We are a start-up that scouts pepper and tomato greenhouses for growers. We need a self-driving scouting robot that photographs the crop row by row, and we need the first ones working with customers soon.

1. Volume: 30 a year. The first five go to growers within five months. Build cost should stay under EUR 30,000 each.
2. It drives on the concrete aisle, lines itself up with a row in any direction without room to swing round, then runs into the row on the heating pipes. These are 51 mm in diameter and 550 mm apart between centres.
3. Speed: at least 0.9 m/s in the aisle and 0.4 m/s on the pipes. It climbs a 10% ramp fully loaded.
4. It photographs the plants on both sides of a row, with cameras reaching from 1.3 m to 2.8 m above the floor. Allow for another 2 kg instrument beside the cameras.
5. Parked and ready to work: at most 1,000 mm wide, 1,650 mm long and 2,500 mm high. For vans and low doors: at most 2,000 mm long and 1,600 mm high. Mass at most 220 kg.
6. The camera equipment must come off at the customer's site, so that the base can carry other equipment of 1,000 N on its top. That equipment will have its own base frame, made to suit yours.
7. 48 V battery, to match our chargers, with 4.5 hours of work at an average of 300 W. The battery must come out without removing the camera equipment.
8. Greenhouse air: damp, up to 35 °C, with splashes from irrigation. It won't be hosed down.
9. Anyone standing at any side must be able to stop it by hand. If it fails in a row, one person must be able to push it out without tools.

## Design

**What the rows and the aisle ask for**

I size everything at the limits: 220 kg plus 1,000 N on top, so about 322 kg, or 800 N on each of four wheels. A 10% ramp takes about 315 N, and rolling at 3% another 95 N.

The aisle rules out a base that has to swing round. Four steered wheels would do, but they need eight motors. I take four mecanum wheels, 203 mm across, with eight rollers each at 45 degrees: four motors give forward, sideways and turning. The price is 32 rollers per robot.

For the pipes I compare two layouts. Separate rail axles need chains or extra motors and take the room under the deck. Rail rollers on the wheel shafts need neither, because the wheel's own drive turns them. So each wheel shaft carries a PA6 roller with a 100 mm tread inboard of the wheel, over the pipe. A 45-degree cone outside the pipe guides it, with about 4 mm of play each way.

At the wheel the ramp needs 410 N × 0.1015 m / 4 = 10.4 N m. A 200 W servo through a 30:1 planetary gearbox gives 17 N m rated and 45 N m peak. At 100 rpm it drives 1.06 m/s on the wheels and 0.52 m/s on the rollers. A worm gearbox would hold without a brake, but nobody could push the robot out of a row. I keep the planetary with a spring-applied brake, and a button at each end of the robot opens the brakes only while it is held.

**Keeping four wheels on the floor**

Mecanum wheels lose their direction when one lifts, so each is sprung. An arm that swings sideways would tilt the rail roller as it moves, so I use two 16 mm hardened, chromed posts on a milled 6061 carrier, sliding in tubes in the frame. The wheel stands 93 mm outside the posts: 800 N × 0.093 m = 74 N m. A 300 N side push at the floor adds 75 N m about the lower bushes. With the bushes 145 mm apart, the worst one takes about 670 N, or 2.5 MPa on 16 × 17 mm. That is why the guide tubes are 160 mm long.

Two 4 mm wire springs stand between the posts. With eight active coils they give 18.5 N/mm each in front; with six, 24.7 N/mm at the rear, where the mast stands. A payload of 250 N per wheel sinks them 5 to 7 mm of the 15 mm available.

The wheel shaft runs in a 6805 and a 6005 bearing on either side of the rail roller, so the gearbox carries torque but no wheel load.

**A frame without tooling**

At 30 a year, a housing mould at EUR 15,000 would add EUR 500 to each robot in the first year, and weeks of waiting. So the cost aim and the five months decide the same thing: sawn S235 tube, welded, with laser-cut and bent 5052 walls screwed to it. The hood round the lidar is PA12, sintered from powder. The one mould I accept is for the TPU roller treads, because 32 × 30 = 960 a year pay for it.

The payload stands on four portal beams of 20 × 40 × 2 mm tube. All 1,000 N in the middle of one 616 mm beam gives 154 N m, about 73 MPa against S235's yield of 235 MPa. The 3 mm cover between the beams isn't a floor, so other equipment must have its feet over them, and leave the stop buttons on the cover's corners free.

The battery sits low in the middle. The brief asks for 1,350 Wh; 48 V × 50 Ah gives 2,400 Wh, which leaves room for ageing. With one side wall and two straps off, it slides out along the deck between two guides.

**Getting the cameras up, round and down**

A fixed post at 2.8 m breaks the 2.5 m parked height. I use a standing column with a stage that rises 1,000 mm beside it, both of stock T-slot profile. Two cameras share the travel: one goes from 1.15 to 2.15 m, the other from 2.20 to 3.20 m. The stage carries the guide rail, and its two blocks stay at the column's top. When raised, the rail still reaches 25 mm below the lower block.

With the spare 2 kg I estimate the stage at 9 kg, so 90 N. The gearmotor's 5 N m on a 26-tooth pulley of 20.7 mm radius gives about 240 N, and 48 rpm × 130 mm gives 104 mm/s. Its worm holds the stage without power, and a hexagon key in the worm's end winds it down.

On the pipes the robot can't turn, so the cameras must. A second set facing the other way would double the cameras, lamps and image load. Instead, the mast stands on a turntable on a crossed roller bearing. An 18-tooth pinion drives a 72-tooth gear: 4 N m becomes about 15 N m after losses, at 30 degrees a second. A slip ring makes the turning endless.

The mast also has to fold. Laid level to the rear, it would make the robot 2.9 m long. Turned half round and laid level, it would hit the tower, whose lidar reaches 1,000 mm. Locked at 65 degrees over the tower, it gives 1,800 mm by 1,450 mm. A 1,200 N gas spring carries the mast while it folds. That only balances with the stage down, so a pawl blocks folding until the lowered stage pushes it clear. For transport a 12 mm pin locks the turntable. I estimate 65 N m there on a lorry; at 138 mm from the axis that is 470 N, which stays off the gear teeth.

**Damp, cables and stopping**

Foam strips seal the walls, cover and hatch, and air comes in through filters. The slots at the plinth's rear, where the vision computer's air leaves, would let splashes straight in, so a bent hood hangs over them, 2 mm lower than they reach. The 12 × 472 mm left under its lip is 57 cm², more than the slots' own 35 cm². The plinth's corner fan blows out through a filter guard. The tower's computer and router give off 46 W; an estimated 25 m³/h of air warms by 46 / (0.34 × 25) = 5.4 K, before the sun. Wheel cables hang in loops under glands, so the springing doesn't pull on them. The stage's cable crosses in an energy chain.

A stop button stands on each corner of the cover. In the walls the buttons would be only 0.5 m above the floor, and ISO 13850 asks for at least 0.6 m. So each sits on a turned post, 52 mm high and welded to the cover, with its head 613 to 635 mm up. That stays above 0.6 m when a payload sinks the springs by 7 mm. Over the rear buttons the mast's cable loop passes about 18 mm clear, and its solid parts more than 70 mm. The buttons drop two contactors and close the wheel brakes, while the computers stay on.

The tower's handles and their brake button are at the front. If the robot went in nose first, the person would have to get past it. So the rear wall carries a second brake button, and a bow handle screwed through it into the frame's post: one hand pulls while the other holds the button. Both are below the mast's swing, with the grip 0.38 to 0.48 m up, so the person has to stoop.

**Building and servicing it**

The frame is welded first. Then the guide tubes are reamed in place, the frame is coated and the bushes pressed in. The wheel modules go up from below, the wheels from outside. Electrics, walls, cover and tower follow, then the plinth with its pan drive. The mast is wired on the bench and pinned on last. Any mecanum roller comes out outward by two screws.

**Check against the brief**

- Volume and five months: not shown. The tread mould is the only tool to wait for, but its delivery time has to go into a schedule with those of the bought parts and the safety-rated scanners.
- EUR 30,000: not costed. Sheet, tube, stock profile and a single mould serve it, but only a priced parts list can show it.
- Lining up in the aisle: met, it moves forward and sideways and turns on the spot.
- Pipes: the gauge and diameter fit. The rollers only carry where the pipe's crown stands more than 51.5 mm above the floor, and the rail sensors' faces are at 57.5 mm, so pipe ends must rise gently; the growers have still to be asked for their pipes' heights. Running on and wet grip are to be tested.
- Speeds: met, 1.06 and 0.52 m/s. Ramp: met on torque, 10.4 of 17 N m.
- Cameras: met, 1.15 to 3.20 m, with 51 mm between the two ranges for their fields of view to cover. Both sides: met. The 2 kg: met for the lift. Beside the top camera, 1.48 m from the fold, it also adds up to 29 N m when the mast is folded by hand, so folding with it on is to be tested.
- Working size: met, 876 mm wide over the wheels' end screws, about 1,470 mm long with the cable loop, 2,255 mm high. Folded size: met.
- Mass: designed for 170 kg; my tally of pieces is nearer 194 kg. Either meets 220 kg; to be weighed.
- 1,000 N on top: the beams carry it with feet over them. The posts below stand on the 2.5 mm deck beside the cross tubes, not over them. With the load in mid-beam each of two posts takes 500 N, so ribs from the cross tubes must be added under the deck there and sized for it, then tested. They aren't in the model yet.
- Equipment off on site: met, with four bolts (one is clear only with the turntable turned half round), two clamps and a plug under the hatch, but the slip ring's plugs are pulled inside the body, so a wall comes off too.
- Battery: 8 h at 300 W when new, met. It comes out at the side while the camera equipment stays on: met. Taking it out means 13 wall screws and four strap screws, so it is a service job, not a quick swap.
- Damp and 35 °C: to be tested, once the warming of the air in the body and the plinth is worked out as the tower's is. The plinth's rear outlets are its weakest place for splashes: the hood keeps off what falls or flies level from behind, but not spray thrown up from the cover or in at its open ends. It needs closed ends, and a baffle behind the slots.
- Stop by hand: met, every side has a button in reach, more than 0.6 m above the floor. Pushing out: each end has a handle and a brake button, but the gearboxes' drag has still to be worked out from their back-driving torque and then tested, above all from the rear, where one hand also has to pull the 95 N of rolling at full load. The rear handle's post is free at its top and welded only to the 2.5 mm deck. Those 95 N, 135 mm up, already put 13 N m into its foot, so a tie from its top to the portal beam must be added before the handle is tested.

One hazard can't stay as it is. There is no bumper or safety-rated scanner, so people are detected only by lidar, scanners and cameras through software. That needs a risk assessment before it works among staff. Safety-rated scanners must replace the two at the corners and stop the wheels. They must look out lower than these, whose 0.33 m passes over anyone lying on the floor, and their view past the wheels is to be checked; their fields have to be worked out from the stopping distance, and they add to the build cost.

The model below still has the plain scanners, and no robot goes to a grower without the risk assessment and the safety-rated ones.

design.py (build123d, millimetres) builds the pieces and their assembly, and ends with product, the parts list, where each made piece names the folder of its shop programs. Its other words: bodies: what moves as one, the first standing still; joins: how the copies of a body hold; joints: a tree, each at 0 in the pose drawn; stops: copies that meet at the end of a range; loops: pins that close a linkage; couples: gears, screws, belts and cables; followers: pushed along until they touch; rolls: how it runs on the floor; springs: their two ends; cables: drawn only; order: each copy with the way it comes from, and how far; show: about six seconds of the product at work; along: threaded on before the wire is fixed; carries: the load of its use; yearly: how many are made in a year; spec: the ratings, loads, sizes and flows of such a product; drives: what moves each axis; tools: tool points with their payload; unit: two parts of one bought reducer or screw. Part 1 of 6:

FILE: design.py
"""Greenhouse scouting robot: a sprung mecanum base with rail rollers, a lidar tower, and a turning, folding, lifting camera mast."""

import math
from functools import cache

from build123d import *


ADD, CUT = Mode.ADD, Mode.SUBTRACT
UP, DOWN, LEFT, RIGHT, FRONT, BACK = (0, 0, 1), (0, 0, -1), (-1, 0, 0), (1, 0, 0), (0, -1, 0), (0, 1, 0)
CLEAR = {3: 3.4, 4: 4.5, 5: 5.5, 6: 6.6, 8: 9}  # clearance holes, by thread
PITCH = {3: 0.5, 4: 0.7, 5: 0.8, 6: 1, 8: 1.25, 12: 1.75, 20: 1.5}  # M20 only as a fine thread
RIVET_HOLE, RIVET_L = {3: 5.1, 4: 6.1, 5: 7.1, 6: 9.1}, {3: 7, 4: 8, 5: 10, 6: 12}  # flush rivet nuts as set, by thread
RIVET_THREAD = 1.25  # diameters of thread, at their far end
LEAD_IN = 0.5
SHEET, THICK_SHEET = 2, 3

# Mecanum wheel. "Out" is measured from the robot's middle plane, along the axle.
WHEEL_R, WHEEL_W, WHEEL_OUT, AXLE_Y = 101.5, 100, 383, 490
ROLLERS, ROLLER_SLANT, ROLLER_L, ROLLER_R, ROLLER_END_R = 8, 45, 100, 22, 15.1
ROLLER_CIRCLE = WHEEL_R - ROLLER_R
TREAD_T, CORE_BORE, CORE_NECK = 4, 11, 4
NEEDLE_D, NEEDLE_L, THRUST_D, THRUST_T = 14, 12, 19, 2.3
AXLE_D, AXLE_L, AXLE_TAP, LUG_T = 10, 105, 15, 6
SIDE_R, SIDE_IN, WEB_OUT, DISH_D = 96, 31, 43, 126
ROLLER_POCKETS = [(23, 38), (19.5, 48), (16.5, AXLE_L / 2)]  # radius, and floor from the roller's middle
HEAD_POCKET_R = 6.5
HUB_D, HUB_PILOT, HUB_BORE, HUB_CIRCLE, HUB_TAP = 70, 40, 20, 55, 13
END_WASHER_D, END_WASHER_T = 36, 4

# Wheel carrier, with y and z from the axle
CARRIER_IN, CARRIER_OUT, CHEEK_T, CARRIER_WALL = 246, 316, 15, 14
CARRIER_TOP, CARRIER_END, CARRIER_KNEE, CARRIER_TOE, CARRIER_BOTTOM, CARRIER_R = 72.5, 92, 20, 58, -42, 4
ROLLER_ROOM_D = 134
INNER_BEARING, OUTER_BEARING = (25, 37, 7, 28.8), (25, 47, 12, 32)  # 6805-2RS and 6005-2RS, sealed on both sides: bore, outside, width, inner ring
BEARING_LIP, BEARING_PRESS, END_FLOAT, POST_PRESS = 2, 0.02, 0.2, 0.05
CHEEK_SCREWS = [(s * y, z) for s in (1, -1) for y, z in ((80, 28), (52, 60))]
CHEEK_DOWELS, DOWEL_D, DOWEL_L, CHEEK_SINK = [(80, 62), (-80, 62)], 5, 16, 6.5
JACK_HOLES = [(66, 45), (-66, 45)]  # two M6 screws in them push the cheek off
MOTOR_SQUARE, MOTOR_SPIGOT, MOTOR_CIRCLE, SPIGOT_H, FLANGE_T = 60, 50, 70, 2, 8  # 60 mm servo flange
MOTOR_END, ADAPTER_IN, GEARBOX_IN, WHEEL_RATIO = 58, 160, 206, 30
MOTOR_PLUGS = [(98, -9, 36), (98, 9, 36)]
STUB_D, STUB_IN, JOURNAL_D, BARREL_D, SHAFT_TAP = 14, 220, 25, 28, 22
COLLAR_D, COLLAR_T = 38, 3  # it takes the rail roller's thrust
SHAFT_SHOULDER, SHAFT_END = WHEEL_OUT - WEB_OUT, WHEEL_OUT + WEB_OUT - 1
SHAFT_KEYS = [(STUB_D, 5, 5, 3, 20, 233), (BARREL_D, 8, 7, 4, 32, 288), (HUB_BORE, 6, 6, 3.5, 50, WHEEL_OUT)]  # DIN 6885: shaft, width, height, seat depth, length, place
RAIL_TREAD_D, RAIL_FLANGE_D, RAIL_ROLLER_IN, RAIL_CONE, RAIL_RIM, RAIL_ROLLER_OUT = 100, 128, 261, 290, 304, 312  # for 51 mm pipes at a gauge of 550, with 4 mm of play each way
RAIL_SET_SCREW = 285  # beside the pipe's track
POST_OUT, POST_Y, POST_D, POST_SUNK, POST_TAP = 290, 70, 16, 34, 17
SLEEVE_D, SLEEVE_H, BUFFER_D, BUFFER_H = 22, 27, 30, 26
BUMP, DROOP = 15, 6
SPRING_Y, SPRING_D, SPRING_WIRE, SPRING_SEAT_D, SPRING_SEAT = 26, 30, 4, 31, 2
FRONT_SPRING, REAR_SPRING = (8, 84), (6, 85)  # active coils and free length: the rear carries the mast
BUSHING_D, BUSHING_L, BUSHING_FLANGE, BUSHING_PLAY = 18, 17, (24, 1), 0.08  # ISO 3547 flanged bush
POST_TUBE_D, POST_TUBE_WALL, POST_TUBE_L = 25, 4, 160  # a bush at each end, so that the wheel's overhang is taken as a couple
SENSOR_OUT, SENSOR_Y, SENSOR_D, SENSOR_FACE, SENSOR_CAP, SENSOR_L, SENSOR_NUT = 292, 119, 30, -44, 14, 66, 5
BRACKET_W, BRACKET_END, BRACKET_FLOOR, BRACKET_SIDE, BRACKET_TOP = 60, 144, -22, 54, 50
BRACKET_SCREWS = [(-15, 42), (15, 42)]

# Frame and deck
DECK_Z, DECK_T, DECK_X, DECK_Y, DECK_GAP_Y, DECK_R, SKIRT_H = 297, 2.5, 380, 690, 380, 22, 59
BODY_X, BODY_Y, CORNER, WALL_H, WALL_RETURN = 330, 645, 48, 246, 17
SEAM_Y, SEAM_BAR_W = BODY_Y - CORNER - WALL_RETURN, 20  # a bar with foam on it backs each seam
TUBE_W, TUBE_H, TUBE_WALL, TUBE_R = 20, 40, 2, 3
CROSS_L, CROSS_Y, RAIL_X = 752, (392, 588), 190
PAD_W, PAD_L, PAD_T = 44, 216, 8
PAD_Z = DECK_Z - DECK_T - TUBE_H - PAD_T
POST_TUBE_Z = WHEEL_R + CARRIER_TOP + SLEEVE_H + BUFFER_H + BUMP + BUSHING_FLANGE[1]
SPRING_Z = WHEEL_R + CARRIER_TOP - SPRING_SEAT
SPRING_FITTED = PAD_Z + SPRING_SEAT - SPRING_Z
POST_Z, POST_TOP = WHEEL_R + CARRIER_TOP - POST_SUNK, POST_TUBE_Z + POST_TUBE_L + BUSHING_FLANGE[1] + DROOP
PORTAL_Y, END_POST_X, UPRIGHT_H = (-560, -328, 328, 560), 213, 241
TOWER_BEAM_L, TOWER_BEAM_Y = 500, SHEET + 1.5 * TUBE_W  # behind the front posts
WALL_SCREW_Z = (20, 126, 232)
RAIL_SCREW_Y, STIFFENER = (-190, 50, 290), (20, 14, 8, 195)  # the stiffener's legs, foot and head; it stands under the first of these screws
GASKET_T, GASKET_GAP, GASKET_W, WALL_FLANGE = 3, 2, 10, 18  # the foam is squeezed by a third
COVER_Z = DECK_Z + WALL_H + GASKET_GAP
TOP_Z = COVER_Z + THICK_SHEET
BEAM_L, COVER_SCREW_X = 2 * (BODY_X - SHEET - TUBE_W), 260
DRIVER_HOLE = 11  # through the beams, over the posts' screws
BEARER_X, BEARER_W, BEARER_T, PLINTH_BOLT_Y = 130, 40, 8, (365, 523)
GLANDS, GLAND_D, GLAND_CIRCLE = [(s * 32, t * 440) for t in (-1, 1) for s in (1, -1)], 25, 9
WHEEL_CABLES = (7, 6, 4)  # power with brake, encoder, rail sensor
DRAIN_D, DRAINS = 10, [(s * x, y) for s in (1, -1) for x, y in ((100, -620), (312, -260), (160, 0), (312, 260), (100, 620))]  # under the air openings, along the sills and beside the battery

# Walls: x along the wall, z from the deck
SERVICE_W, SERVICE_H, SERVICE_Z, SERVICE_R, EAR_R, EAR_Z = 238, 194, 127, 10, 13, 108
SERVICE_SCREWS = [(x, z) for x in (-108, 108) for z in (-77, 0, 77)] + [(0, EAR_Z), (0, -EAR_Z)]
SERVICE_OPENING = (196, 172, 8)  # width, height, corner radius
SERVICE_OPENING_Z, INTAKE_FILTER_T = 2, 6
EYE, EYE_SLOT, BEZEL, BEZEL_SCREW, DEPTH_CAMERA = (-9, 70), (58, 10), (86, 24), 37, (90, 25, 25)
GAUGE, GAUGE_BEZEL, GAUGE_BODY, GAUGE_SCREW = (-9, 44), (86, 18, 3), (66, 13, 24), 39
FAN_Z, FAN, FAN_RINGS = -29, (80, 25, 71.5), (18, 25, 32)
SPEAKER_X, SPEAKER_Z, SPEAKER, SPEAKER_SCREW = 169, 160, (67, 26), 30
GRILLE_SLOTS, GRILLE_PITCH, GRILLE_W = (7, 16, 28, 44, 20, 36, 52, 7), 9, 4
BUTTON_HOLE, POWER_BUTTON, KEY_SWITCH, REAR_RELEASE = 22.3, (148, 73), (187, 73), (-130, 202)  # IEC 60947-5-1 holes
STOP_POST, STOP_POSTS = (52, 46, 52), [(282, -595), (-282, -595), (-282, 595), (282, 595)]  # outside, bore and height; on the cover, in the order of the stop circuit
REAR_HANDLE, REAR_HANDLE_Z = (22, 48, 12, 4), (60, 210)  # width, reach, grip and foot; its screws go into an end post
LENS, LENS_Z, LENS_SCREW, LENS_WINDOW = (28, 146, 5), 97, 67, (16, 118)
LENS_GASKET_T, LENS_GASKET_GAP = 1.5, 1  # foam, as cut and as squeezed
LATCH, LATCH_BODY, LATCH_SCREW = (110, 56, 3), (84, 42, 22), 49
CAM_X, CAM_REACH, CAM_W = 25, 88, 18  # it turns up behind the side rail
ISOLATOR, CHARGE_SOCKET, SOCKET_HOLE, SOCKET_SCREW = (-130, 150), (130, 150), 44, 28
VENT, VENT_MAT, OUTLET_Z = (102, 88, 14), 6, 90  # louvred filter for a 92 mm fan: size, opening, depth
LOUVRES = (8, 9, 7.5, 8)  # count, pitch, slot, fall
SCANNER, SCANNER_SCREW, SCANNER_LEAD = (324, -651), 23, (-8.5, 13)
SCANNER_PLATE = [(-64, -35, 3), (42, -35, 8), (42, 33, 3), (-8, 33, 3), (-38, 3, 3), (-64, 3, 3)]

# Inside the body
BATTERY, STRAP_Y, STRAP_W, STRAP_FOOT, STRAP_SCREW = (260, 400, 170), 110, 30, 166, 153
FENCE_H, FENCE_PLAY, FENCE_STOP, FENCE_MOUTH, FENCE_FLARE = 25, 2, 50, -317, (19, 10)
HEAT_PLATE, HEAT_PLATE_Y, DRIVER_X = (330, 130, 5), 280, 80
HEAT_PLATE_SCREWS = [(x, y) for x in (-156, 156) for y in (-30, 30)]
BOARD, BOARD_AT, BOARD_SCREWS, SPACER_H = (90, 140, 1.6), (-250, -280), [(x, y) for x in (-40, 40) for y in (-65, 65)], 12
BOARD_PLUGS = {  # by what they serve
    name: (x, -50 + 14.3 * k) for x, names in (
        (37, ("supply", "computer", "drives", "relay", "power button", "fan", "left speaker", "right speaker")),
        (-37, ("sensor 1", "sensor 2", "sensor 3", "sensor 4", "light 1", "light 2", "light 3", "light 4")),
    ) for k, name in enumerate(names)
}
INERTIAL_AT, SWITCH_AT = (-250, 360), (-250, 262)  # clear of the battery's way out
EAR_T, EAR_W, SOCKET = 4, 12, (12, 12, 6)
UNITS = {  # bought electrics: size, and the sockets on top
    "Battery": (BATTERY, [(60, -170), (60, 170), (-60, -170)]),
    "Wheel driver": ((110, 90, 36), [(-38, -30), (-18, -30), (20, 30), (40, 0), (0, 0), (-30, 30)]),
    "Inertial unit": ((40, 40, 20), [(0, 0)]),
    "Network switch": ((70, 110, 28), [(x, y) for x in (-20, 20) for y in (-44, -22, 0, 22, 44)]),
    "Main fuse": ((84, 36, 70), [(-32, 0), (32, 0)]),
    "Contactor": ((84, 54, 80), [(32, -14), (-32, 14), (32, 14), (-32, -14)]),
    "Terminal block": ((84, 100, 50), [(x, y) for x in (-33, -11, 11, 33) for y in (-39, -13, 13, 39)]),
    "Safety relay": ((84, 45, 105), [(x, y) for x in range(-35, 36, 14) for y in (-12, 12)]),
    "Converter 24 V": ((84, 60, 105), [(32, 0), (-32, 18)]),
    "Converter 12 V": ((84, 50, 95), [(32, 0), (0, 14)]),
    "Fuse block": ((84, 30, 40), [(x, 0) for x in range(-35, 36, 14)]),
    "Brake unit": ((150, 70, 70), [(x, -20) for x in (-60, -20, 20, 60)] + [(x, 20) for x in (-40, 20, 50, -10)]),
    "Brake chopper": ((130, 70, 50), [(45, 20)]),
    "Computer": ((150, 130, 56), [(-50, -45), (-25, -45), (50, -45), (55, 45), (-55, 45), (25, -45)]),
    "Router": ((110, 70, 26), [(-40, 0)]),
    "Vision computer": ((180, 140, 14), []),
    "Axis driver": ((56, 44, 18), [(-20, 0), (20, 0), (-7, 14), (7, 14), (7, -14), (-7, -14), (0, 0)]),
}
HUNG_UNITS = ("Computer", "Router", "Vision computer", "Axis driver")  # screwed from behind, into tapped ears
SWITCHGEAR_X = 253
SWITCHGEAR = {"Main fuse": [-250], "Contactor": [-185, -105], "Terminal block": [5], "Safety relay": [105], "Converter 24 V": [180], "Converter 12 V": [255], "Fuse block": [301, 355]}
BRAKE_UNITS_Y = 510  # the chopper stands at the front, behind the fan, and the brake unit at the rear

# Tower: y from the body's front, z from the cover
TOWER_W, TOWER_D, TOWER_H, TOWER_RETURN, FACE_T = 264, 118, 357, 28, 3
SHELF_T, SHELF_SIDE, SHELF_FRONT = 3, 60, 26
FACE_SCREWS_LOW, FACE_SCREWS_HIGH = [(-114, 33), (114, 33)], [(-80, TOWER_H - 13), (80, TOWER_H - 13)]
SHELF_SCREWS = [(47, 14), (47, 47), (95, 30)]  # y, and distance from the shelf's face; the first two also hold the handles
TOWER_FOOT_SCREWS = [(x, y) for x in (-117, 117) for y in (TOWER_BEAM_Y, BODY_Y + PORTAL_Y[0])]
TOWER_CABLE_HOLE, TOWER_GROMMET_D, TOWER_COLLAR = (-72, 59), 26, 15
TOWER_CABLES, TOWER_CABLE_CIRCLE = (5, 4, 4, 3), 12
HOOD_H, HOOD_TOP, HOOD_WALL, HOOD_HOLE = 39, (204, 33, 105), 3, 108
HOOD_SILL = 9
HOOD_BOSSES, BOSS_D, BOSS_PILOT = [(x, y) for x in (-88, 88) for y in (32, 95)], 10, 2.7
LIDAR_Y, LIDAR_D, LIDAR_H, LIDAR_WINDOW = 59, 103, 72, (14, 61)
LIDAR_THREAD, LIDAR_TAP, LIDAR_SCREW_L, LIDAR_SCREW_HOLE = 6.35, 7.2, 15.9, 6.8  # 1/4-20 UNC
LIDAR_PINS, LIDAR_PIN_D, LIDAR_PIN_L, LIDAR_PIN_SUNK = [(0, -44.45), (0, 44.45)], 4, 10, 6  # the lidar's locating holes, 3.5 inch apart
LEAD_BAY_W, LEAD_HOLE = 28, 16  # the lidar's plug passes
PEDESTAL_D, PEDESTAL_H, PEDESTAL_CIRCLE, PEDESTAL_RECESS, PEDESTAL_FLOOR = 100, 23, 70, 20, 9.5
PEDESTAL_NECK, PEDESTAL_SHOULDER, LIDAR_LEAD_Z = 82, HOOD_SILL + GASKET_GAP, 6
TOWER_UNITS_AT = {"Computer": (0, 175), "Router": (52, 285)}  # x and z on the rear wall
TOWER_FAN, TOWER_VENTS_AT = (92, 25, 82.5), [(0, 56), (-66, 300)]  # the fan blows in at the lower vent, under the computer
RELEASE_BUTTON = (48, 262)  # y and z on the left side, under the thumb of a hand on the handle
HANDLE_X, HANDLE_Y, HANDLE_Z, HANDLE_D, HANDLE_WALL, HANDLE_R = 200, 17, 343, 28, 2, 42
HANDLE_PLATE_T, HANDLE_FOOT, HANDLE_FOOT_SCREWS, HANDLE_PLATE = 4, (100, 40), [(x, TOWER_BEAM_Y - HANDLE_Y) for x in (-36, 36)], (58, 62)

# Plinth and pan drive
PLINTH_W, PLINTH_FRONT, PLINTH_BACK, PLINTH_H, PLINTH_LIP = 480, -305, 600, 58, 24
PLINTH_Z = TOP_Z + PLINTH_H
RING_Z = PLINTH_Z - SHEET
RIB_Y, RIB_H, RIB_FOOT, RIB_PITCH, RIB_SCREW_Z = 110, 52, 16, 192, (15, 44)
RIB_SCREWS = [(RIB_PITCH * k, RIB_SCREW_Z[k % 2]) for k in range(-2, 3)]
PLINTH_FAN_X, PLINTH_FAN = 208, (40, 10, 32)
OUTLET_HOOD, OUTLET_SCREWS = (14, 18, 46), [(x, PLINTH_BACK - 10) for x in (-210, 0, 210)]  # room behind the plinth, lap on its top, and drop
VISION_AT, VISION_BODY, VISION_FINS = (-70, -190), 26, 26
VISION_FAN_X, VISION_FAN, FILTER, DUCT_H = (-35, 35), (40, 28, 32), (46, 6), 48
HATCH_Y, HATCH, HATCH_LAP, PAN_DRIVER_AT = 60, (300, 320), 20, (50, 60)
HATCH_SCREWS = [(s * (HATCH[0] - HATCH_LAP) / 2, t * (HATCH[1] - HATCH_LAP) / 2) for s in (-1, 0, 1) for t in (-1, 0, 1) if s or t]
MODULE_SOCKET, SOCKET_TAIL, PLUG_THREAD, PLUG_OUTLET = (-80, 60), 22, 22, (26, 30)
GROMMET_D, SMALL_GROMMET_D, SEAL_SQUEEZE = 34, 14, 1.6
CLAMP_X, CLAMP_SCREW_Y = 170, (-352, -378)
PAN_Y = 470
PAN_BASE, PAN_BASE_Y, PAN_HOLE = (320, 200, 10), 444, 70
RING_SEAT, PAN_SPIGOT, PAN_SINK, BASE_SCREWS = 2, (20, 3), 4.5, [(x, y) for x in (-105, 105) for y in (-75, 55)]
PILLAR_D, PILLAR_SPIGOT, PILLAR_SPIGOT_H, PILLAR_SEAT = 22, 14, 4.5, 5  # the seat is blind, so that the bolt clamps plinth, pan base and pillar metal on metal
LARGE_WASHER = (8.4, 24, 2)  # ISO 7093 M8
PAN_LOCK_R, PAN_LOCK_PIN, PAN_LOCK_THREAD, PAN_LOCK_STROKE, PAN_LOCK_NOSE = 138, 12, 20, 15, 37  # the nose passes over the sockets and the bolts' heads
PAN_LOCK_LUG, PAN_LOCK_Z = (70, 18, 12), 657  # width at the weld, radius round the thread, thickness; its top
LOCK_SOCKET, LOCK_SOCKET_SHANK, LOCK_PLAY = (24, 12), (18, 9), 0.2  # head and shank, each across and long
LOCK_SOCKETS = [(-PAN_LOCK_R, 0), (PAN_LOCK_R, 0)]  # for service, and half round for transport
RING_BORE, RING_SPLIT, RING_D, RING_H, RING_CIRCLES = 35, 66, 95, 15, (45, 83)  # RU66 crossed roller ring
SPINDLE_FLANGE, SPINDLE_D = 62, 34
SPINDLE_BORE, SPINDLE_PILOT = 18, (25, 2.5)
SLIP_RING_D, SLIP_RING_L, SLIP_RING_TAIL, SLIP_SCREW_Z = 22, 45, 30, 34
HOME_AT, HOME_D, HOME_L, HOME_GAP, HOME_NUT, HOME_FLAG = (60, 100), 12, 45, 3, 4, 16  # from the pan axis
MODULE, GEAR_TEETH, PINION_TEETH, GEAR_W, BACKLASH = 1.5, 72, 18, 10, 0.1
GEAR_Z, GEAR_HUB_D, GEAR_H, PINION_BORE, PINION_PLAY = TOP_Z + 4, 52, 26, 10, 0.03  # the pinion slides on to the gearmotor's keyed shaft by hand
GEAR_KEY = (SPINDLE_D, 6, 6, 3.5, 18, 14)
PINION_X = MODULE * (GEAR_TEETH + PINION_TEETH) / 2
PAN_MOTOR_SCREWS = [(x, y) for x in (-14, 14) for y in (-32, 12)]
TABLE_W, TABLE_L, TABLE_H, TABLE_Z, TABLE_WALL, TABLE_R, TABLE_ACCESS = 180, 400, 70, 639, 3, 5, 10
CAP_T, DOUBLER, PLUG_WELD_D, PLUG_WELDS = 6, (168, 140, 8), 12, [(x, y) for x in (-66, 66) for y in (-52, 0, 52)]
MAST_CABLES = {"drive": (7, 4), "stage": (6, -4)}  # diameter, and x in the spindle
SEAL_X, SEAL_Z, SEAL_D = 54, 657, 22

# Mast: y from the robot's middle, z from the floor
FOOT_SEAT = 1  # the front cap stands proud of the turntable: the mast rests on it and on the two fold pins, and the foot plate's rear stays clear
FOOT_Z, FOOT_T, FOOT_LEFT, FOOT_WIDE_Y = TABLE_Z + TABLE_H + FOOT_SEAT, 6, -48, 560
MAST_Z = FOOT_Z + FOOT_T
FOLD_Y, FOLD_Z, LUG_X, LUG_W, LUG_PLAY, LUG_R, QUADRANT_R = 684, 714, 68, 8, 0.5, 13, 52
FOLD_PIN, STRUT_PIN = (10, 10, 8, 13, 16, 7), (8, 16, 6, 11, 13, 5.5)  # ISO 7379: shoulder, thread and head, each across and long
HEEL_X, HEEL_L, HEEL_BUFFER = 70, 42, (12, 8)
LOCK_R, LOCK_ANGLE, LOCK_FOLDS, LOCK_PIN, LOCK_THREAD, LOCK_STROKE = 40, 15, (0, 65, 90), 8, 12, 12  # upright, over the tower for transport, and level for service
LOCK_BORES = (9, 8.5, 8.5)  # at these folds; upright, the seat and the latch set the angle, and the pin only backs them up
LOCK_SWITCH, LOCK_SWITCH_PITCH, LOCK_SWITCH_GAP, LOCK_SWITCH_NUT, SWITCH_LUG_X, SWITCH_LUG_T = (8, 32), 1, 1, 4, -56, 6  # M8x1, 2 mm range: it sees the pin's tip through the transport hole
PAWL_X, PAWL_Y, PAWL_Z, PAWL_T, PAWL_HUB_R, PAWL_WASHER = -44, 586, 760, 8, 13, (10.5, 18, 1.6)
PAWL_NOSE, PAWL_BITE, PAWL_PLAY, PAWL_TAIL, PAWL_TIP_R = (4, -40), 7, 1, (37, -9), 5  # rearward and up from its pin, as it lies under its keeper
PAWL_KEEPER, PAWL_KEEPER_X, PAWL_WINDOW = (6, 12, 7), -45, (-54, -29, 24)  # stem: its front and width, lip: its height; window in the foot plate: left, front, rear
STRUT_Z, STRUT_ROD, STRUT_TUBE, STRUT_EYE = (640, 900), (10, 150), (22, 147), (18, 10)
SHOE, SHOE_PIN_OFF, SHOE_FORK, SHOE_SCREWS = (26, 82, 4), 24, (11, 5), [(0, 20), (0, 41), (0, 62)]
LATCH_X, LATCH_PIN_Z, LATCH_PIN_OFF, LATCH_SCREWS = 74, 682, 9, [(-9, -16), (9, -16)]
HOOK_NOSE, HOOK_DRAW = (3, 9), 5  # the nose's depth and length
LATCH_SWITCH, LATCH_SWITCH_Y, LATCH_SWITCH_GAP, LATCH_SWITCH_SCREWS = (8, 28, 6), 293, 1, [(0, 0), (0, 9)]  # 2 mm range: the nose is 1 over it when latched, and 6 when let up
LATCH_KEEPER = (20, LATCH_SWITCH[2] + LATCH_SWITCH_GAP + HOOK_NOSE[0], 6)  # width, height, thickness
CELL, SLOT_W, SLOT_LIP, SLOT_ROOM, SLOT_SHOULDER, SLOT_FLOOR, SLOT_DEPTH, CORE_D = 40, 8.2, 4.3, 20, 7, 10, 12.2, 6.8  # 40 series profile, slot 8
COLUMN_X, COLUMN_Y, COLUMN_TOP, COLUMN_TAP, COLUMN_ENTRY_Z, COLUMN_ENTRY_D = 28, 610, 2052, 26, 790, 13
STAGE_X, STAGE_Y, STAGE_BOTTOM, STAGE_TOP, LIFT = -28, 630, 742, 2218, 1000
GUIDE_BOTTOM, GUIDE_L, GUIDE_PITCH, BLOCK_Z, BLOCK_SCREW, BLOCK_TAP = 760, 1300, 40, (1815, 1985), 12.5, 4  # MGN15 guide
GUIDE_SCREW_Z = range(GUIDE_BOTTOM + 10, GUIDE_BOTTOM + GUIDE_L, GUIDE_PITCH)
BLOCK_PLATE, SLOT_SCREW_Z = (34, 1.5), (1165, 1320, 1565)
BELT_X, BELT_Y, BELT_W, BELT_T, PULLEY_D, PULLEY_Z = 12, 553.5, 15, 1.7, 40, (775, 2113)  # HTD 5M belt on 26 teeth; its thickness without the teeth
BELT_PITCH, TOOTH_R, TOOTH_H, GRIP_TEETH = 5, 1.5, 2.2, 11
LIFT_A_TURN = 26 * BELT_PITCH
NIP_GAP = 2  # from the tips of the belt's teeth
NIP_GUARD, NIP_GUARD_R = (PULLEY_D - 2 * (TOOTH_H + NIP_GAP), 20, 39, 20), 25  # width, from and to beside the axis, thickness
GRIP_Z, GRIP_H, GRIP_PLATE, GRIP_SCREWS = 940, 60, (39, 58, 8), [(y, z) for y in (-13.5, 13.5) for z in (-20, 20)]
LIFT_STOP_D, LIFT_STOP_H, LIMIT_OFF = 25, 26, 12  # the limit switches see the belt grip 6 mm before it meets a stop
MOTOR_PLATE_Y, MOTOR_PLATE, LIFT_MOTOR_SCREWS = 540, (72, 98, 4), [(x, z) for x in (-28, 28) for z in (-24, 28)]
LIFT_MOTOR_OFF = (23, 18)  # the motor's axis above the shaft and ahead of its plate
HAND_DRIVE = (18, 4, 6, 10)  # the worm shaft's free end: its collar across and high, its hexagon socket across and deep
HEAD_BOTTOM, HEAD_X, HEAD_R, HEAD_T, HEAD_SCREW_Z = 1960, 22, 32, 5, (1975, 2010)
TENSION_Z, TENSION_TAB, TENSION_SCREW_L = 2064, (40, 32, 8), 30
THRUST_PAD = (16, 4, 8)  # across, thick, and its peg in the column's core
KEEPER_Z, KEEPER_H, KEEPER_Y, KEEPER_LEFT = 2035, 32, 538, -22
BELT_GUIDE, BELT_GUIDE_SCREWS = (34, 28, 12), [(x, z) for x in (-11, 11) for z in (-7, 7)]
BRACE_W, BRACE_FOOT, BRACE_HEAD, BRACE_OVER, BRACE_LUG_T = 20, (302, 735), (STAGE_Y, 978), 14, 8
BOX_X, BOX_Y, BOX_H, BOX_FLANGE, BOX_SCREW_Z, BOX_DRIVER_Z = (72, 158), (486, 608), 188, 24, (43, 141), 150
BOX_VENT = (38, 168, 18)
LIMIT_LEAD, BOX_NOTCH_X = (566, 822), 50
ARM_T, ARM_ROOT, ARM_SCREW, FITTING_T = 5, (36, 46), 12, 3
LAMP, LAMP_PLACES, LAMP_SCREW = (80, 82, 30), [(-95, 879), (-95, 1617), (-77, 2048)], 12
STEREO, STEREO_SCREW = (168, 31, 32), 25
SIDE_CAMERA, SIDE_ARM_Z, TOP_CAMERA, FIN_TOP = (-120, 1145), 1108, (-166, 2196), 2255
SMALL_FIN = (-71, 2242)
JUNCTION_Z, JUNCTION, JUNCTION_SCREW = 1260, (36, 90, 24), 53
CHAIN_H, CHAIN_R, CHAIN_OFF, CHAIN_Z, CHAIN_END = 12, 38, 11, (1120, 1620), 44  # energy chain: its ends on the stage and on the column

BRACE_L = math.dist(BRACE_FOOT, BRACE_HEAD)
PAWL_SWING = math.degrees(math.asin((PAWL_Z - STAGE_BOTTOM + PAWL_TIP_R) / math.hypot(*PAWL_TAIL)) + math.atan2(*PAWL_TAIL[::-1]))  # by which the lowered stage turns it
BRACE_ANGLE = math.degrees(math.atan2(BRACE_HEAD[1] - BRACE_FOOT[1], BRACE_HEAD[0] - BRACE_FOOT[0]))
ROLLER_FRAME = Plane((ROLLER_CIRCLE, 0, 0), RIGHT, (0, math.sin(math.radians(ROLLER_SLANT)), math.cos(math.radians(ROLLER_SLANT))))


# ---------------------------------------------------------------- features that many pieces share


def facing(point, way, x=None):
    """The plane through a point that looks along way."""
    return Plane(origin=point, z_dir=way, x_dir=x)


def square(half):
    return [(x, y) for x in (-half, half) for y in (-half, half)]


def on_circle(diameter, count, start=0):
    turns = [math.radians(start + k * 360 / count) for k in range(count)]
    return [(diameter / 2 * math.cos(a), diameter / 2 * math.sin(a)) for a in turns]


def block(x0, x1, y0, y1, z0, z1, mode=ADD):
    with Locations(((x0 + x1) / 2, (y0 + y1) / 2, (z0 + z1) / 2)):
        Box(abs(x1 - x0), abs(y1 - y0), abs(z1 - z0), mode=mode)


def bosses(plane, points, d, height):
    """Round bosses that stand on a plane."""
    with Locations(*[plane.location * Pos(*p) for p in points]):
        Cylinder(d / 2, height, align=(Align.CENTER, Align.CENTER, Align.MIN))


def holes(plane, points, d, depth):
    """Holes that go into the piece from a plane."""
    with Locations(*[plane.location * Pos(*p) for p in points]):
        Cylinder(d / 2, depth, align=(Align.CENTER, Align.CENTER, Align.MAX), mode=CUT)


def seat(plane, point, d, depth):
    """A bore with a lead-in chamfer."""
    holes(plane, [point], d, depth)
    with Locations(plane.location * Pos(*point)):
        Cone(d / 2 - 0.1, d / 2 + LEAD_IN, LEAD_IN + 0.1, align=(Align.CENTER, Align.CENTER, Align.MAX), mode=CUT)


def panel(plane, w, h, r, amount, at=(0, 0), mode=ADD):
    """A rectangle with round corners, extruded from a plane."""
    with BuildSketch(plane) as outline:
        with Locations(at):
            RectangleRounded(w, h, r)
    extrude(outline.sketch, amount, mode=mode)


def slots(plane, places, width, depth, angle=90):
    """Round-ended slots (x, y, length) that go into the piece from a plane."""
    with BuildSketch(plane) as outline:
        for x, y, length in places:
            with Locations((x, y)):
                SlotOverall(length, width, rotation=angle)
    extrude(outline.sketch, -depth, mode=CUT)


def polygon(plane, points):
    """A sketch through corners (x, y) or (x, y, radius)."""
    area = sum(a[0] * b[1] - b[0] * a[1] for a, b in zip(points, points[1:] + points[:1]))
    with BuildSketch() as outline:
        Polygon(*[p[:2] for p in (points if area > 0 else points[::-1])], align=None)
        for x, y, r in (p for p in points if len(p) > 2):
            fillet(outline.vertices().sort_by_distance((x, y, 0))[0], r)
    return plane.location * outline.sketch


def plate(plane, points, amount, mode=ADD):
    extrude(polygon(plane, points), amount, dir=plane.z_dir, mode=mode)


def folded(plane, line, t, width):
    """Bent sheet: its section lies left of the line, and it is width wide about the plane. Inside radius t, unless a corner gives one."""
    ways = [(Vector(*b[:2]) - Vector(*a[:2])).normalized() for a, b in zip(line, line[1:])]
    near, far = [], []
    for p, a, b in zip(line, ways[:1] + ways, ways + ways[-1:]):
        q = Vector(*p[:2]) + Vector(-a.Y - b.Y, a.X + b.X) * (t / (1 + a.dot(b)))
        r, turn = p[2] if len(p) > 2 else t, a.cross(b).Z
        near.append((*p[:2], r + t * (turn > 0)) if abs(turn) > 1e-6 else p)
        far.append((q.X, q.Y, r + t * (turn < 0)) if abs(turn) > 1e-6 else (q.X, q.Y))
    plate(plane.offset(-width / 2), near + far[::-1], width)


def steps(start, *lengths):
    """The side line (radius, z) of diameters that follow each other: (diameter, where it ends)."""
    ends = [start] + [z for _, z in lengths]
    return [(d / 2, z) for (d, _), a, b in zip(lengths, ends, ends[1:]) for z in (a, b)]


def turned(outside, inside=None, edge=LEAD_IN):
    """A body of revolution about z between two side lines, with its square outer corners chamfered."""
    line = outside + (inside or [(0, outside[0][1]), (0, outside[-1][1])])[::-1]
    corners = []
    for before, here, after in zip(line[-1:] + line, line, line[1:] + line[:1]):
        a, b = Vector(*here) - Vector(*before), Vector(*after) - Vector(*here)
        if edge and here[0] > 0 and a.cross(b).Z > 0 and abs(a.dot(b)) < 1e-6 and min(a.length, b.length) > 2 * edge:
            corners += [tuple(Vector(*here) + way.normalized() * edge)[:2] for way in (-a, b)]
        else:
            corners.append(here)
    revolve(polygon(Plane.XZ, corners), Axis.Z)


def hexagon(plane, across_flats, amount, mode=ADD):
    with BuildSketch(plane) as outline:
        RegularPolygon(across_flats / 2, 6, major_radius=False)
    extrude(outline.sketch, amount, mode=mode)


def tube(w, h, length, wall=TUBE_WALL, r=TUBE_R):
    """Rectangular tube along z, from 0."""
    panel(Plane.XY, w, h, r, length)
    panel(Plane.XY, w - 2 * wall, h - 2 * wall, r - wall, length, mode=CUT)


def key_seat(key):
    """A key's seat on the +x side of a shaft along z."""
    d, w, _, depth, length, z = key
    slots(Plane.YZ.offset(d / 2), [(0, z, length)], w, depth)


def keyway_top(key):
    return key[0] / 2 - key[3] + key[2] + 0.3


def keyway(key, z0, z1):
    block(0, keyway_top(key), -key[1] / 2, key[1] / 2, z0, z1, CUT)


def spur_gear(teeth):
    """Involute teeth of 20 degrees, one of them on +x."""
    pitch, alpha = MODULE * teeth / 2, math.radians(20)
    base, tip, root = pitch * math.cos(alpha), pitch + MODULE, pitch - 1.25 * MODULE
    involute = lambda r: math.tan(a := math.acos(min(base / r, 1))) - a
    half = lambda r: (math.pi * MODULE / 2 - BACKLASH) / (2 * pitch) + involute(pitch) - involute(r)
    point = lambda r, a: (r * math.cos(a), r * math.sin(a))
    low = max(base, root)
    flank = [root] * (root < base) + [low + (tip - low) * k / 4 for k in range(5)]
    middles = [2 * math.pi * k / teeth for k in range(teeth)]
    plate(Plane.XY, [point(r, a + side * half(r)) for a in middles for side in (-1, 1) for r in flank[::-side]], GEAR_W)


# ---------------------------------------------------------------- frame


@cache
def make_frame_tube(length):
    with BuildPart() as piece:
        tube(TUBE_W, TUBE_H, length)
    return piece.part


def make_cross_tube():
    return make_frame_tube(CROSS_L)


def make_long_rail():
    return make_frame_tube(2 * CROSS_Y[0] - TUBE_W)


def make_short_rail():
    return make_frame_tube(CROSS_Y[1] - CROSS_Y[0] - TUBE_W)


def make_side_rail():
    length = 2 * PORTAL_Y[2] - TUBE_W
    with BuildPart() as piece:
        tube(TUBE_W, TUBE_H, length)
        holes(Plane.YZ.offset(TUBE_W / 2), [(WALL_SCREW_Z[-1] - UPRIGHT_H + TUBE_H / 2, length / 2 - y) for y in RAIL_SCREW_Y], RIVET_HOLE[4], TUBE_WALL)
    return piece.part


def make_upright():
    with BuildPart() as piece:
        tube(TUBE_W, TUBE_W, UPRIGHT_H)
        holes(Plane.XZ.offset(TUBE_W / 2), [(0, z) for z in WALL_SCREW_Z], RIVET_HOLE[4], TUBE_WALL)
        holes(Plane.XZ.offset(TUBE_W / 2), [(0, z) for z in REAR_HANDLE_Z], RIVET_HOLE[5], TUBE_WALL)
    return piece.part


def make_portal_beam():
    with BuildPart() as piece:
        tube(TUBE_W, TUBE_H, BEAM_L)
        screws = [-COVER_SCREW_X, COVER_SCREW_X, *{x for x, _ in TOWER_FOOT_SCREWS}]
        top = facing((0, TUBE_H / 2, BEAM_L / 2), BACK, UP)
        holes(top, [(x, 0) for x in screws], RIVET_HOLE[5], TUBE_WALL)
        holes(top, [(-POST_OUT, 0), (POST_OUT, 0)], DRIVER_HOLE, TUBE_H)
    return piece.part


def make_tower_beam():
    """It carries the tower's front and the handles."""
    screws = [(x, 0) for x, y in spots("Tower foot screw", "Handle foot screw") if y != PORTAL_Y[0]]
    with BuildPart() as piece:
        tube(TUBE_W, TUBE_W, TOWER_BEAM_L)
        holes(facing((0, TUBE_W / 2, TOWER_BEAM_L / 2), BACK, UP), screws, RIVET_HOLE[5], TUBE_WALL)
    return piece.part


def make_seam_bar():
    """From the face that carries the foam; y is up."""
    with BuildPart() as piece:
        block(-SEAM_BAR_W / 2, SEAM_BAR_W / 2, 0, UPRIGHT_H - GASKET_T, -THICK_SHEET, 0)
    return piece.part


def make_seam_strip():
    with BuildPart() as piece:
        block(-SEAM_BAR_W / 2, SEAM_BAR_W / 2, 0, UPRIGHT_H - GASKET_T, 0, GASKET_T)
    return piece.part


def make_mast_bearer():
    y0, y1 = PORTAL_Y[2] + TUBE_W / 2, PORTAL_Y[3] - TUBE_W / 2
    with BuildPart() as piece:
        block(-BEARER_W / 2, BEARER_W / 2, y0 - PAN_BASE_Y, y1 - PAN_BASE_Y, -BEARER_T, 0)
        holes(Plane.XY, [(0, y - PAN_BASE_Y) for y in PLINTH_BOLT_Y], 8, BEARER_T)
    return piece.part


def make_spring_pad():
    """Its underside, with the spring seats, looks along +z."""
    with BuildPart() as piece:
        panel(Plane.XY, PAD_W, PAD_L, 4, -PAD_T)
        holes(Plane.XY, [(0, -POST_Y), (0, POST_Y)], POST_TUBE_D + 0.2, PAD_T)
        holes(Plane.XY, [(0, -SPRING_Y), (0, SPRING_Y)], SPRING_SEAT_D, SPRING_SEAT)
    return piece.part


def make_guide_tube():
    """Welded into pad and deck, and only then reamed right through from below."""
    with BuildPart() as piece:
        bosses(Plane.XY, [(0, 0)], POST_TUBE_D, POST_TUBE_L)
        for z, way in ((0, DOWN), (POST_TUBE_L, UP)):
            seat(facing((0, 0, z), way, RIGHT), (0, 0), BUSHING_D, POST_TUBE_L / 2)
    return piece.part


def make_deck_plate():
    quarter = [(BODY_X, DECK_GAP_Y, 2), (DECK_X, DECK_GAP_Y, 2 * SHEET), (DECK_X, DECK_Y, DECK_R)]
    half = [(x, -y, r) for x, y, r in quarter[::-1]] + quarter
    with BuildPart() as piece:
        plate(Plane.XY, half + [(-x, -y, r) for x, y, r in half], -DECK_T)
        holes(Plane.XY, spots("Guide tube"), POST_TUBE_D + 0.2, DECK_T)
        holes(Plane.XY, GLANDS, GLAND_D + 0.5, DECK_T)
        holes(Plane.XY, DRAINS, DRAIN_D, DECK_T)
        holes(Plane.XY, spots("Strap screw"), RIVET_HOLE[6], DECK_T)
        holes(Plane.XY, spots("Heat plate screw"), RIVET_HOLE[5], DECK_T)
        holes(Plane.XY, spots("Deck unit screw"), RIVET_HOLE[4], DECK_T)
        holes(Plane.XY, spots("Board spacer", "Scanner screw"), 3, DECK_T)
    return piece.part


def make_deck_skirt():
    """From the middle of the deck's end."""
    depth = DECK_Y - DECK_GAP_Y
    side = [(DECK_X, 0, DECK_R - SHEET), (DECK_X, depth), (BODY_X, depth)]
    with BuildPart() as piece:
        folded(Plane.XY.offset(-SKIRT_H / 2), [(-p[0], *p[1:]) for p in side[::-1]] + side, SHEET, SKIRT_H)
    return piece.part


def make_battery_guide():
    """It stands on edge on the deck and flares toward -x: with that side wall and the straps off, the battery slides out and in on the bare deck."""
    x, y, (run, flare) = BATTERY[0] / 2 + FENCE_PLAY, BATTERY[1] / 2 + FENCE_PLAY, FENCE_FLARE
    with BuildPart() as piece:
        folded(Plane.XY, [(FENCE_MOUTH, y + flare), (FENCE_MOUTH + run, y), (x, y), (x, y - FENCE_STOP)], SHEET, FENCE_H)
    return piece.part


def make_scanner_plate():
    """From the scanner's middle."""
    with BuildPart() as piece:
        plate(Plane.XY, SCANNER_PLATE, SHEET)
        holes(Plane.XY.offset(SHEET), on_circle(2 * SCANNER_SCREW, 2, 45), CLEAR[3], SHEET)
    return piece.part


# ---------------------------------------------------------------- wheel module: z runs out along the axle, y is up


def carrier_outline():
    side = [(CARRIER_TOE, CARRIER_BOTTOM), (CARRIER_END, CARRIER_KNEE), (CARRIER_END, CARRIER_TOP, CARRIER_R)]
    return side + [(-p[0], *p[1:]) for p in side[::-1]]


def make_carrier():
    """From the gearbox face."""
    width = CARRIER_OUT - CARRIER_IN
    joint, gearbox = Plane.XY.offset(width), facing((0, 0, 0), DOWN, LEFT)
    top = facing((0, CARRIER_TOP, POST_OUT - CARRIER_IN), BACK, RIGHT)
    with BuildPart() as piece:
        plate(Plane.XY, carrier_outline(), width)
        holes(joint, [(0, 0)], ROLLER_ROOM_D, width - CARRIER_WALL)
        seat(Plane.XY.offset(CARRIER_WALL), (0, 0), INNER_BEARING[1] - BEARING_PRESS, INNER_BEARING[2])
        holes(joint, [(0, 0)], INNER_BEARING[1] - 2 * BEARING_LIP, width)
        seat(gearbox, (0, 0), MOTOR_SPIGOT, SPIGOT_H + 0.5)
        holes(gearbox, on_circle(MOTOR_CIRCLE, 4, 45), 5, CARRIER_WALL)
        holes(joint, CHEEK_SCREWS, 6, 15)
        holes(joint, CHEEK_DOWELS, DOWEL_D - 0.01, DOWEL_L / 2)
        for x in (-1, 1):
            seat(top, (x * POST_Y, 0), POST_D - POST_PRESS, POST_SUNK)
            holes(top, [(x * SPRING_Y, 0)], SPRING_SEAT_D, SPRING_SEAT)
            holes(facing((x * CARRIER_END, 0, SENSOR_OUT - CARRIER_IN), (x, 0, 0), (0, 0, -x)), BRACKET_SCREWS, 5, 11)
    return piece.part


def make_cheek():
    """From the face that lies on the carrier."""
    joint, outer = facing((0, 0, 0), DOWN, LEFT), Plane.XY.offset(CHEEK_T)
    with BuildPart() as piece:
        plate(Plane.XY, carrier_outline(), CHEEK_T)
        seat(joint, (0, 0), OUTER_BEARING[1] - BEARING_PRESS, OUTER_BEARING[2] + END_FLOAT)
        holes(joint, [(0, 0)], OUTER_BEARING[1] - 2 * BEARING_LIP, CHEEK_T)
        holes(joint, CHEEK_DOWELS, DOWEL_D + 0.03, DOWEL_L / 2 + 1)
        holes(outer, CHEEK_SCREWS, CLEAR[6], CHEEK_T)
        holes(outer, CHEEK_SCREWS, 11, CHEEK_SINK)
        holes(outer, JACK_HOLES, 6, CHEEK_T)
    return piece.part


def make_wheel_shaft():
    """z is the distance from the robot's middle plane."""
    seat_start, journal = CARRIER_IN + CARRIER_WALL - INNER_BEARING[2] - 2, JOURNAL_D + 0.01  # k5
    with BuildPart() as piece:
        turned(steps(STUB_IN, (STUB_D - 0.02, seat_start), (journal, CARRIER_IN + CARRIER_WALL), (BARREL_D - 0.02, RAIL_ROLLER_OUT), (COLLAR_D, RAIL_ROLLER_OUT + COLLAR_T),
                     (BARREL_D, CARRIER_OUT), (journal, SHAFT_SHOULDER), (HUB_BORE - 0.02, SHAFT_END)))
        holes(Plane.XY.offset(SHAFT_END), [(0, 0)], 8, SHAFT_TAP)
        for key in SHAFT_KEYS:
            key_seat(key)
    return piece.part


def make_rail_roller():
    """The cone outside the pipe leads the robot onto the rails, and pushes the roller against the shaft's collar."""
    cone, rim, width = (u - RAIL_ROLLER_IN for u in (RAIL_CONE, RAIL_RIM, RAIL_ROLLER_OUT))
    with BuildPart() as piece:
        turned(steps(0, (RAIL_TREAD_D, cone)) + steps(rim, (RAIL_FLANGE_D, width)), steps(0, (BARREL_D, width)), 1)
        keyway(SHAFT_KEYS[1], 0, width)
        holes(Plane.YZ.offset(RAIL_TREAD_D / 2), [(0, RAIL_SET_SCREW - RAIL_ROLLER_IN)], 6, RAIL_TREAD_D / 2)
    return piece.part


def make_guide_post():
    length = POST_TOP - POST_Z
    with BuildPart() as piece:
        turned(steps(0, (POST_D, length)), edge=1)
        holes(Plane.XY.offset(length), [(0, 0)], 8, POST_TAP)
    return piece.part


def make_buffer_sleeve():
    with BuildPart() as piece:
        turned(steps(0, (SLEEVE_D, SLEEVE_H)), steps(0, (POST_D + 0.25, SLEEVE_H)))
    return piece.part


def make_spring():
    """The room that its coils take"""
    with BuildPart() as piece:
        turned(steps(0, (SPRING_D, SPRING_FITTED)), steps(0, (SPRING_D - 2 * SPRING_WIRE, SPRING_FITTED)), 0)
    return piece.part


def make_rear_spring():
    return make_spring()


def make_sensor_bracket():
    """From the carrier's end face, at the height of the axle; it stands out toward -y."""
    reach, bend, x = BRACKET_END - CARRIER_END, 2 * SHEET, BRACKET_W / 2
    top = BRACKET_FLOOR + BRACKET_SIDE
    with BuildPart() as piece:
        folded(Plane.YZ, [(-reach, BRACKET_FLOOR), (0, BRACKET_FLOOR), (0, BRACKET_TOP)], SHEET, BRACKET_W - 2 * bend)
        folded(Plane.XZ.offset((reach + bend) / 2), [(-x, top), (-x, BRACKET_FLOOR), (x, BRACKET_FLOOR), (x, top)], SHEET, reach - bend)
        plate(Plane.YZ.offset(-x), [(-reach, top - 22), (-reach + 22, top), (-reach, top)], BRACKET_W, CUT)
        holes(Plane.XY.offset(BRACKET_FLOOR + SHEET), [(0, CARRIER_END - SENSOR_Y)], SENSOR_D + 0.5, SHEET)
        holes(Plane.XZ.offset(SHEET), BRACKET_SCREWS, CLEAR[5], SHEET)
    return piece.part


def motor_housing(z0, z1):
    """A length of the 60 mm square housing, with grooves along its corners for the flange screws."""
    panel(Plane.XY.offset(z0), MOTOR_SQUARE, MOTOR_SQUARE, 3, z1 - z0)
    for x, y in on_circle(MOTOR_CIRCLE, 4, 45):
        panel(Plane.XY.offset(z0), 20, 20, 5, min(z1, CARRIER_IN - FLANGE_T) - z0, (x + math.copysign(4.5, x), y + math.copysign(4.5, y)), CUT)

def make_wheel_motor():
    """Brake and encoder lie under the rear cap."""
    with BuildPart() as piece:
        motor_housing(MOTOR_END + 6, ADAPTER_IN)
        turned(steps(MOTOR_END, (MOTOR_SQUARE - 6, MOTOR_END + 6)), edge=2)
        holes(Plane.XY.offset(ADAPTER_IN), [(0, 0)], 30.2, 62)
        for out, x, y in MOTOR_PLUGS:
            block(x - 6, x + 6, MOTOR_SQUARE / 2, y + 6, out - 24, out)
    return piece.part


def make_motor_rotor():
    with BuildPart() as piece:
        turned(steps(ADAPTER_IN - 61.9, (30, ADAPTER_IN - 0.1), (STUB_D, STUB_IN - 3.1)), edge=0)
    return piece.part


def make_gearbox_adapter():
    with BuildPart() as piece:
        motor_housing(ADAPTER_IN, GEARBOX_IN)
        holes(Plane.XY.offset(GEARBOX_IN), [(0, 0)], STUB_D + 0.1, GEARBOX_IN - ADAPTER_IN)
    return piece.part


def make_gearbox():
    with BuildPart() as piece:
        motor_housing(GEARBOX_IN, CARRIER_IN)
        bosses(Plane.XY.offset(CARRIER_IN), [(0, 0)], MOTOR_SPIGOT - 0.03, SPIGOT_H)
        holes(Plane.XY.offset(CARRIER_IN + SPIGOT_H), [(0, 0)], 30.2, CARRIER_IN + SPIGOT_H - GEARBOX_IN)
        holes(Plane.XY.offset(STUB_IN), [(0, 0)], 40.2, STUB_IN - GEARBOX_IN)
        holes(Plane.XY.offset(CARRIER_IN), on_circle(MOTOR_CIRCLE, 4, 45), CLEAR[5], FLANGE_T)
    return piece.part


def make_gearbox_output():
    with BuildPart() as piece:
        turned(steps(GEARBOX_IN + 0.03, (40, STUB_IN - 0.03), (30, CARRIER_IN + SPIGOT_H)), edge=0)
        holes(Plane.XY.offset(STUB_IN - 3), [(0, 0)], STUB_D + 0.2, STUB_IN - GEARBOX_IN)
        seat(Plane.XY.offset(CARRIER_IN + SPIGOT_H), (0, 0), STUB_D, CARRIER_IN + SPIGOT_H - STUB_IN + 1)
        keyway(SHAFT_KEYS[0], STUB_IN - 1, CARRIER_IN + SPIGOT_H)
    return piece.part


def make_bushing():
    """From the tube's end, as pressed in."""
    d, t = BUSHING_FLANGE
    with BuildPart() as piece:
        turned(steps(t - BUSHING_L, (BUSHING_D + 0.04, 0), (d, t)), steps(t - BUSHING_L, (POST_D + BUSHING_PLAY, t)), 0)
    return piece.part


def make_rail_sensor():
    with BuildPart() as piece:
        turned(steps(SENSOR_CAP, (SENSOR_D, SENSOR_L), (12, SENSOR_L + 10)))
    return piece.part


# ---------------------------------------------------------------- mecanum wheel


def barrel(under=0, neck=0):
    """The outline of a roller, or of its core, which lies so far under the tread and ends in straight necks."""
    r, half = ROLLER_END_R - under + neck / 4, ROLLER_L / 2
    with BuildSketch(Plane.XZ) as outline:
        with BuildLine():
            arc = ThreePointArc((r, neck - half), (ROLLER_R - under, 0), (r, half - neck))
            Polyline(arc @ 1, *[(r, half)] * bool(neck), (0, half), (0, -half), *[(r, -half)] * bool(neck), arc @ 0)
        make_face()
    return outline.sketch


def make_roller_core():
    with BuildPart() as piece:
        revolve(barrel(TREAD_T, CORE_NECK), Axis.Z)
        holes(Plane.XY.offset(ROLLER_L / 2), [(0, 0)], CORE_BORE, ROLLER_L)
        for way in (1, -1):
            seat(facing((0, 0, way * ROLLER_L / 2), (0, 0, way), RIGHT), (0, 0), NEEDLE_D - 0.03, NEEDLE_L + 1)
    return piece.part


def make_roller_tread():
    with BuildPart() as piece:
        revolve(barrel(), Axis.Z)
        revolve(barrel(TREAD_T, CORE_NECK), Axis.Z, mode=CUT)
    return piece.part


def make_roller_axle():
    with BuildPart() as piece:
        turned(steps(-AXLE_L / 2, (AXLE_D, AXLE_L / 2)))
        for way in (1, -1):
            holes(facing((0, 0, way * AXLE_L / 2), (0, 0, way), RIGHT), [(0, 0)], 6, AXLE_TAP)
    return piece.part


def make_roller_bearing():
    with BuildPart() as piece:
        turned(steps(-NEEDLE_L, (NEEDLE_D, 0), (THRUST_D, THRUST_T)), steps(-NEEDLE_L, (AXLE_D + 0.04, THRUST_T)), 0)
    return piece.part


def roller_frames(hand):
    """Each roller's plane in its wheel: z along the roller, x outward."""
    first = facing(ROLLER_FRAME.origin, (0, hand * ROLLER_FRAME.z_dir.Y, ROLLER_FRAME.z_dir.Z), RIGHT)
    return [Plane(Rot(0, 0, k * 360 / ROLLERS) * first.location) for k in range(ROLLERS)]


def side_plate_blank():
    turned(steps(SIDE_IN, (2 * SIDE_R, WHEEL_W / 2)), steps(SIDE_IN, (HUB_PILOT, WEB_OUT), (DISH_D, WHEEL_W / 2)))


def make_side_plate(hand):
    """z from the middle of the wheel. The pockets are open outward, so that a roller can be changed by itself."""
    with BuildPart() as piece:
        side_plate_blank()
        holes(Plane.XY.offset(WEB_OUT), on_circle(HUB_CIRCLE, 4, 45), CLEAR[6], WEB_OUT - SIDE_IN)
        for frame in roller_frames(hand):
            for radius, floor in ROLLER_POCKETS:
                slots(frame.offset(floor), [(20, 0, 40 + 2 * radius)], 2 * radius, floor, 0)
            slots(frame.offset(AXLE_L / 2 + LUG_T + 30), [(20, 0, 40 + 2 * HEAD_POCKET_R)], 2 * HEAD_POCKET_R, 30, 0)
            holes(frame.offset(AXLE_L / 2 + LUG_T), [(0, 0)], CLEAR[6], LUG_T)
    return piece.part


def make_left_side_plate():
    return make_side_plate(1)


def make_right_side_plate():
    return make_side_plate(-1)
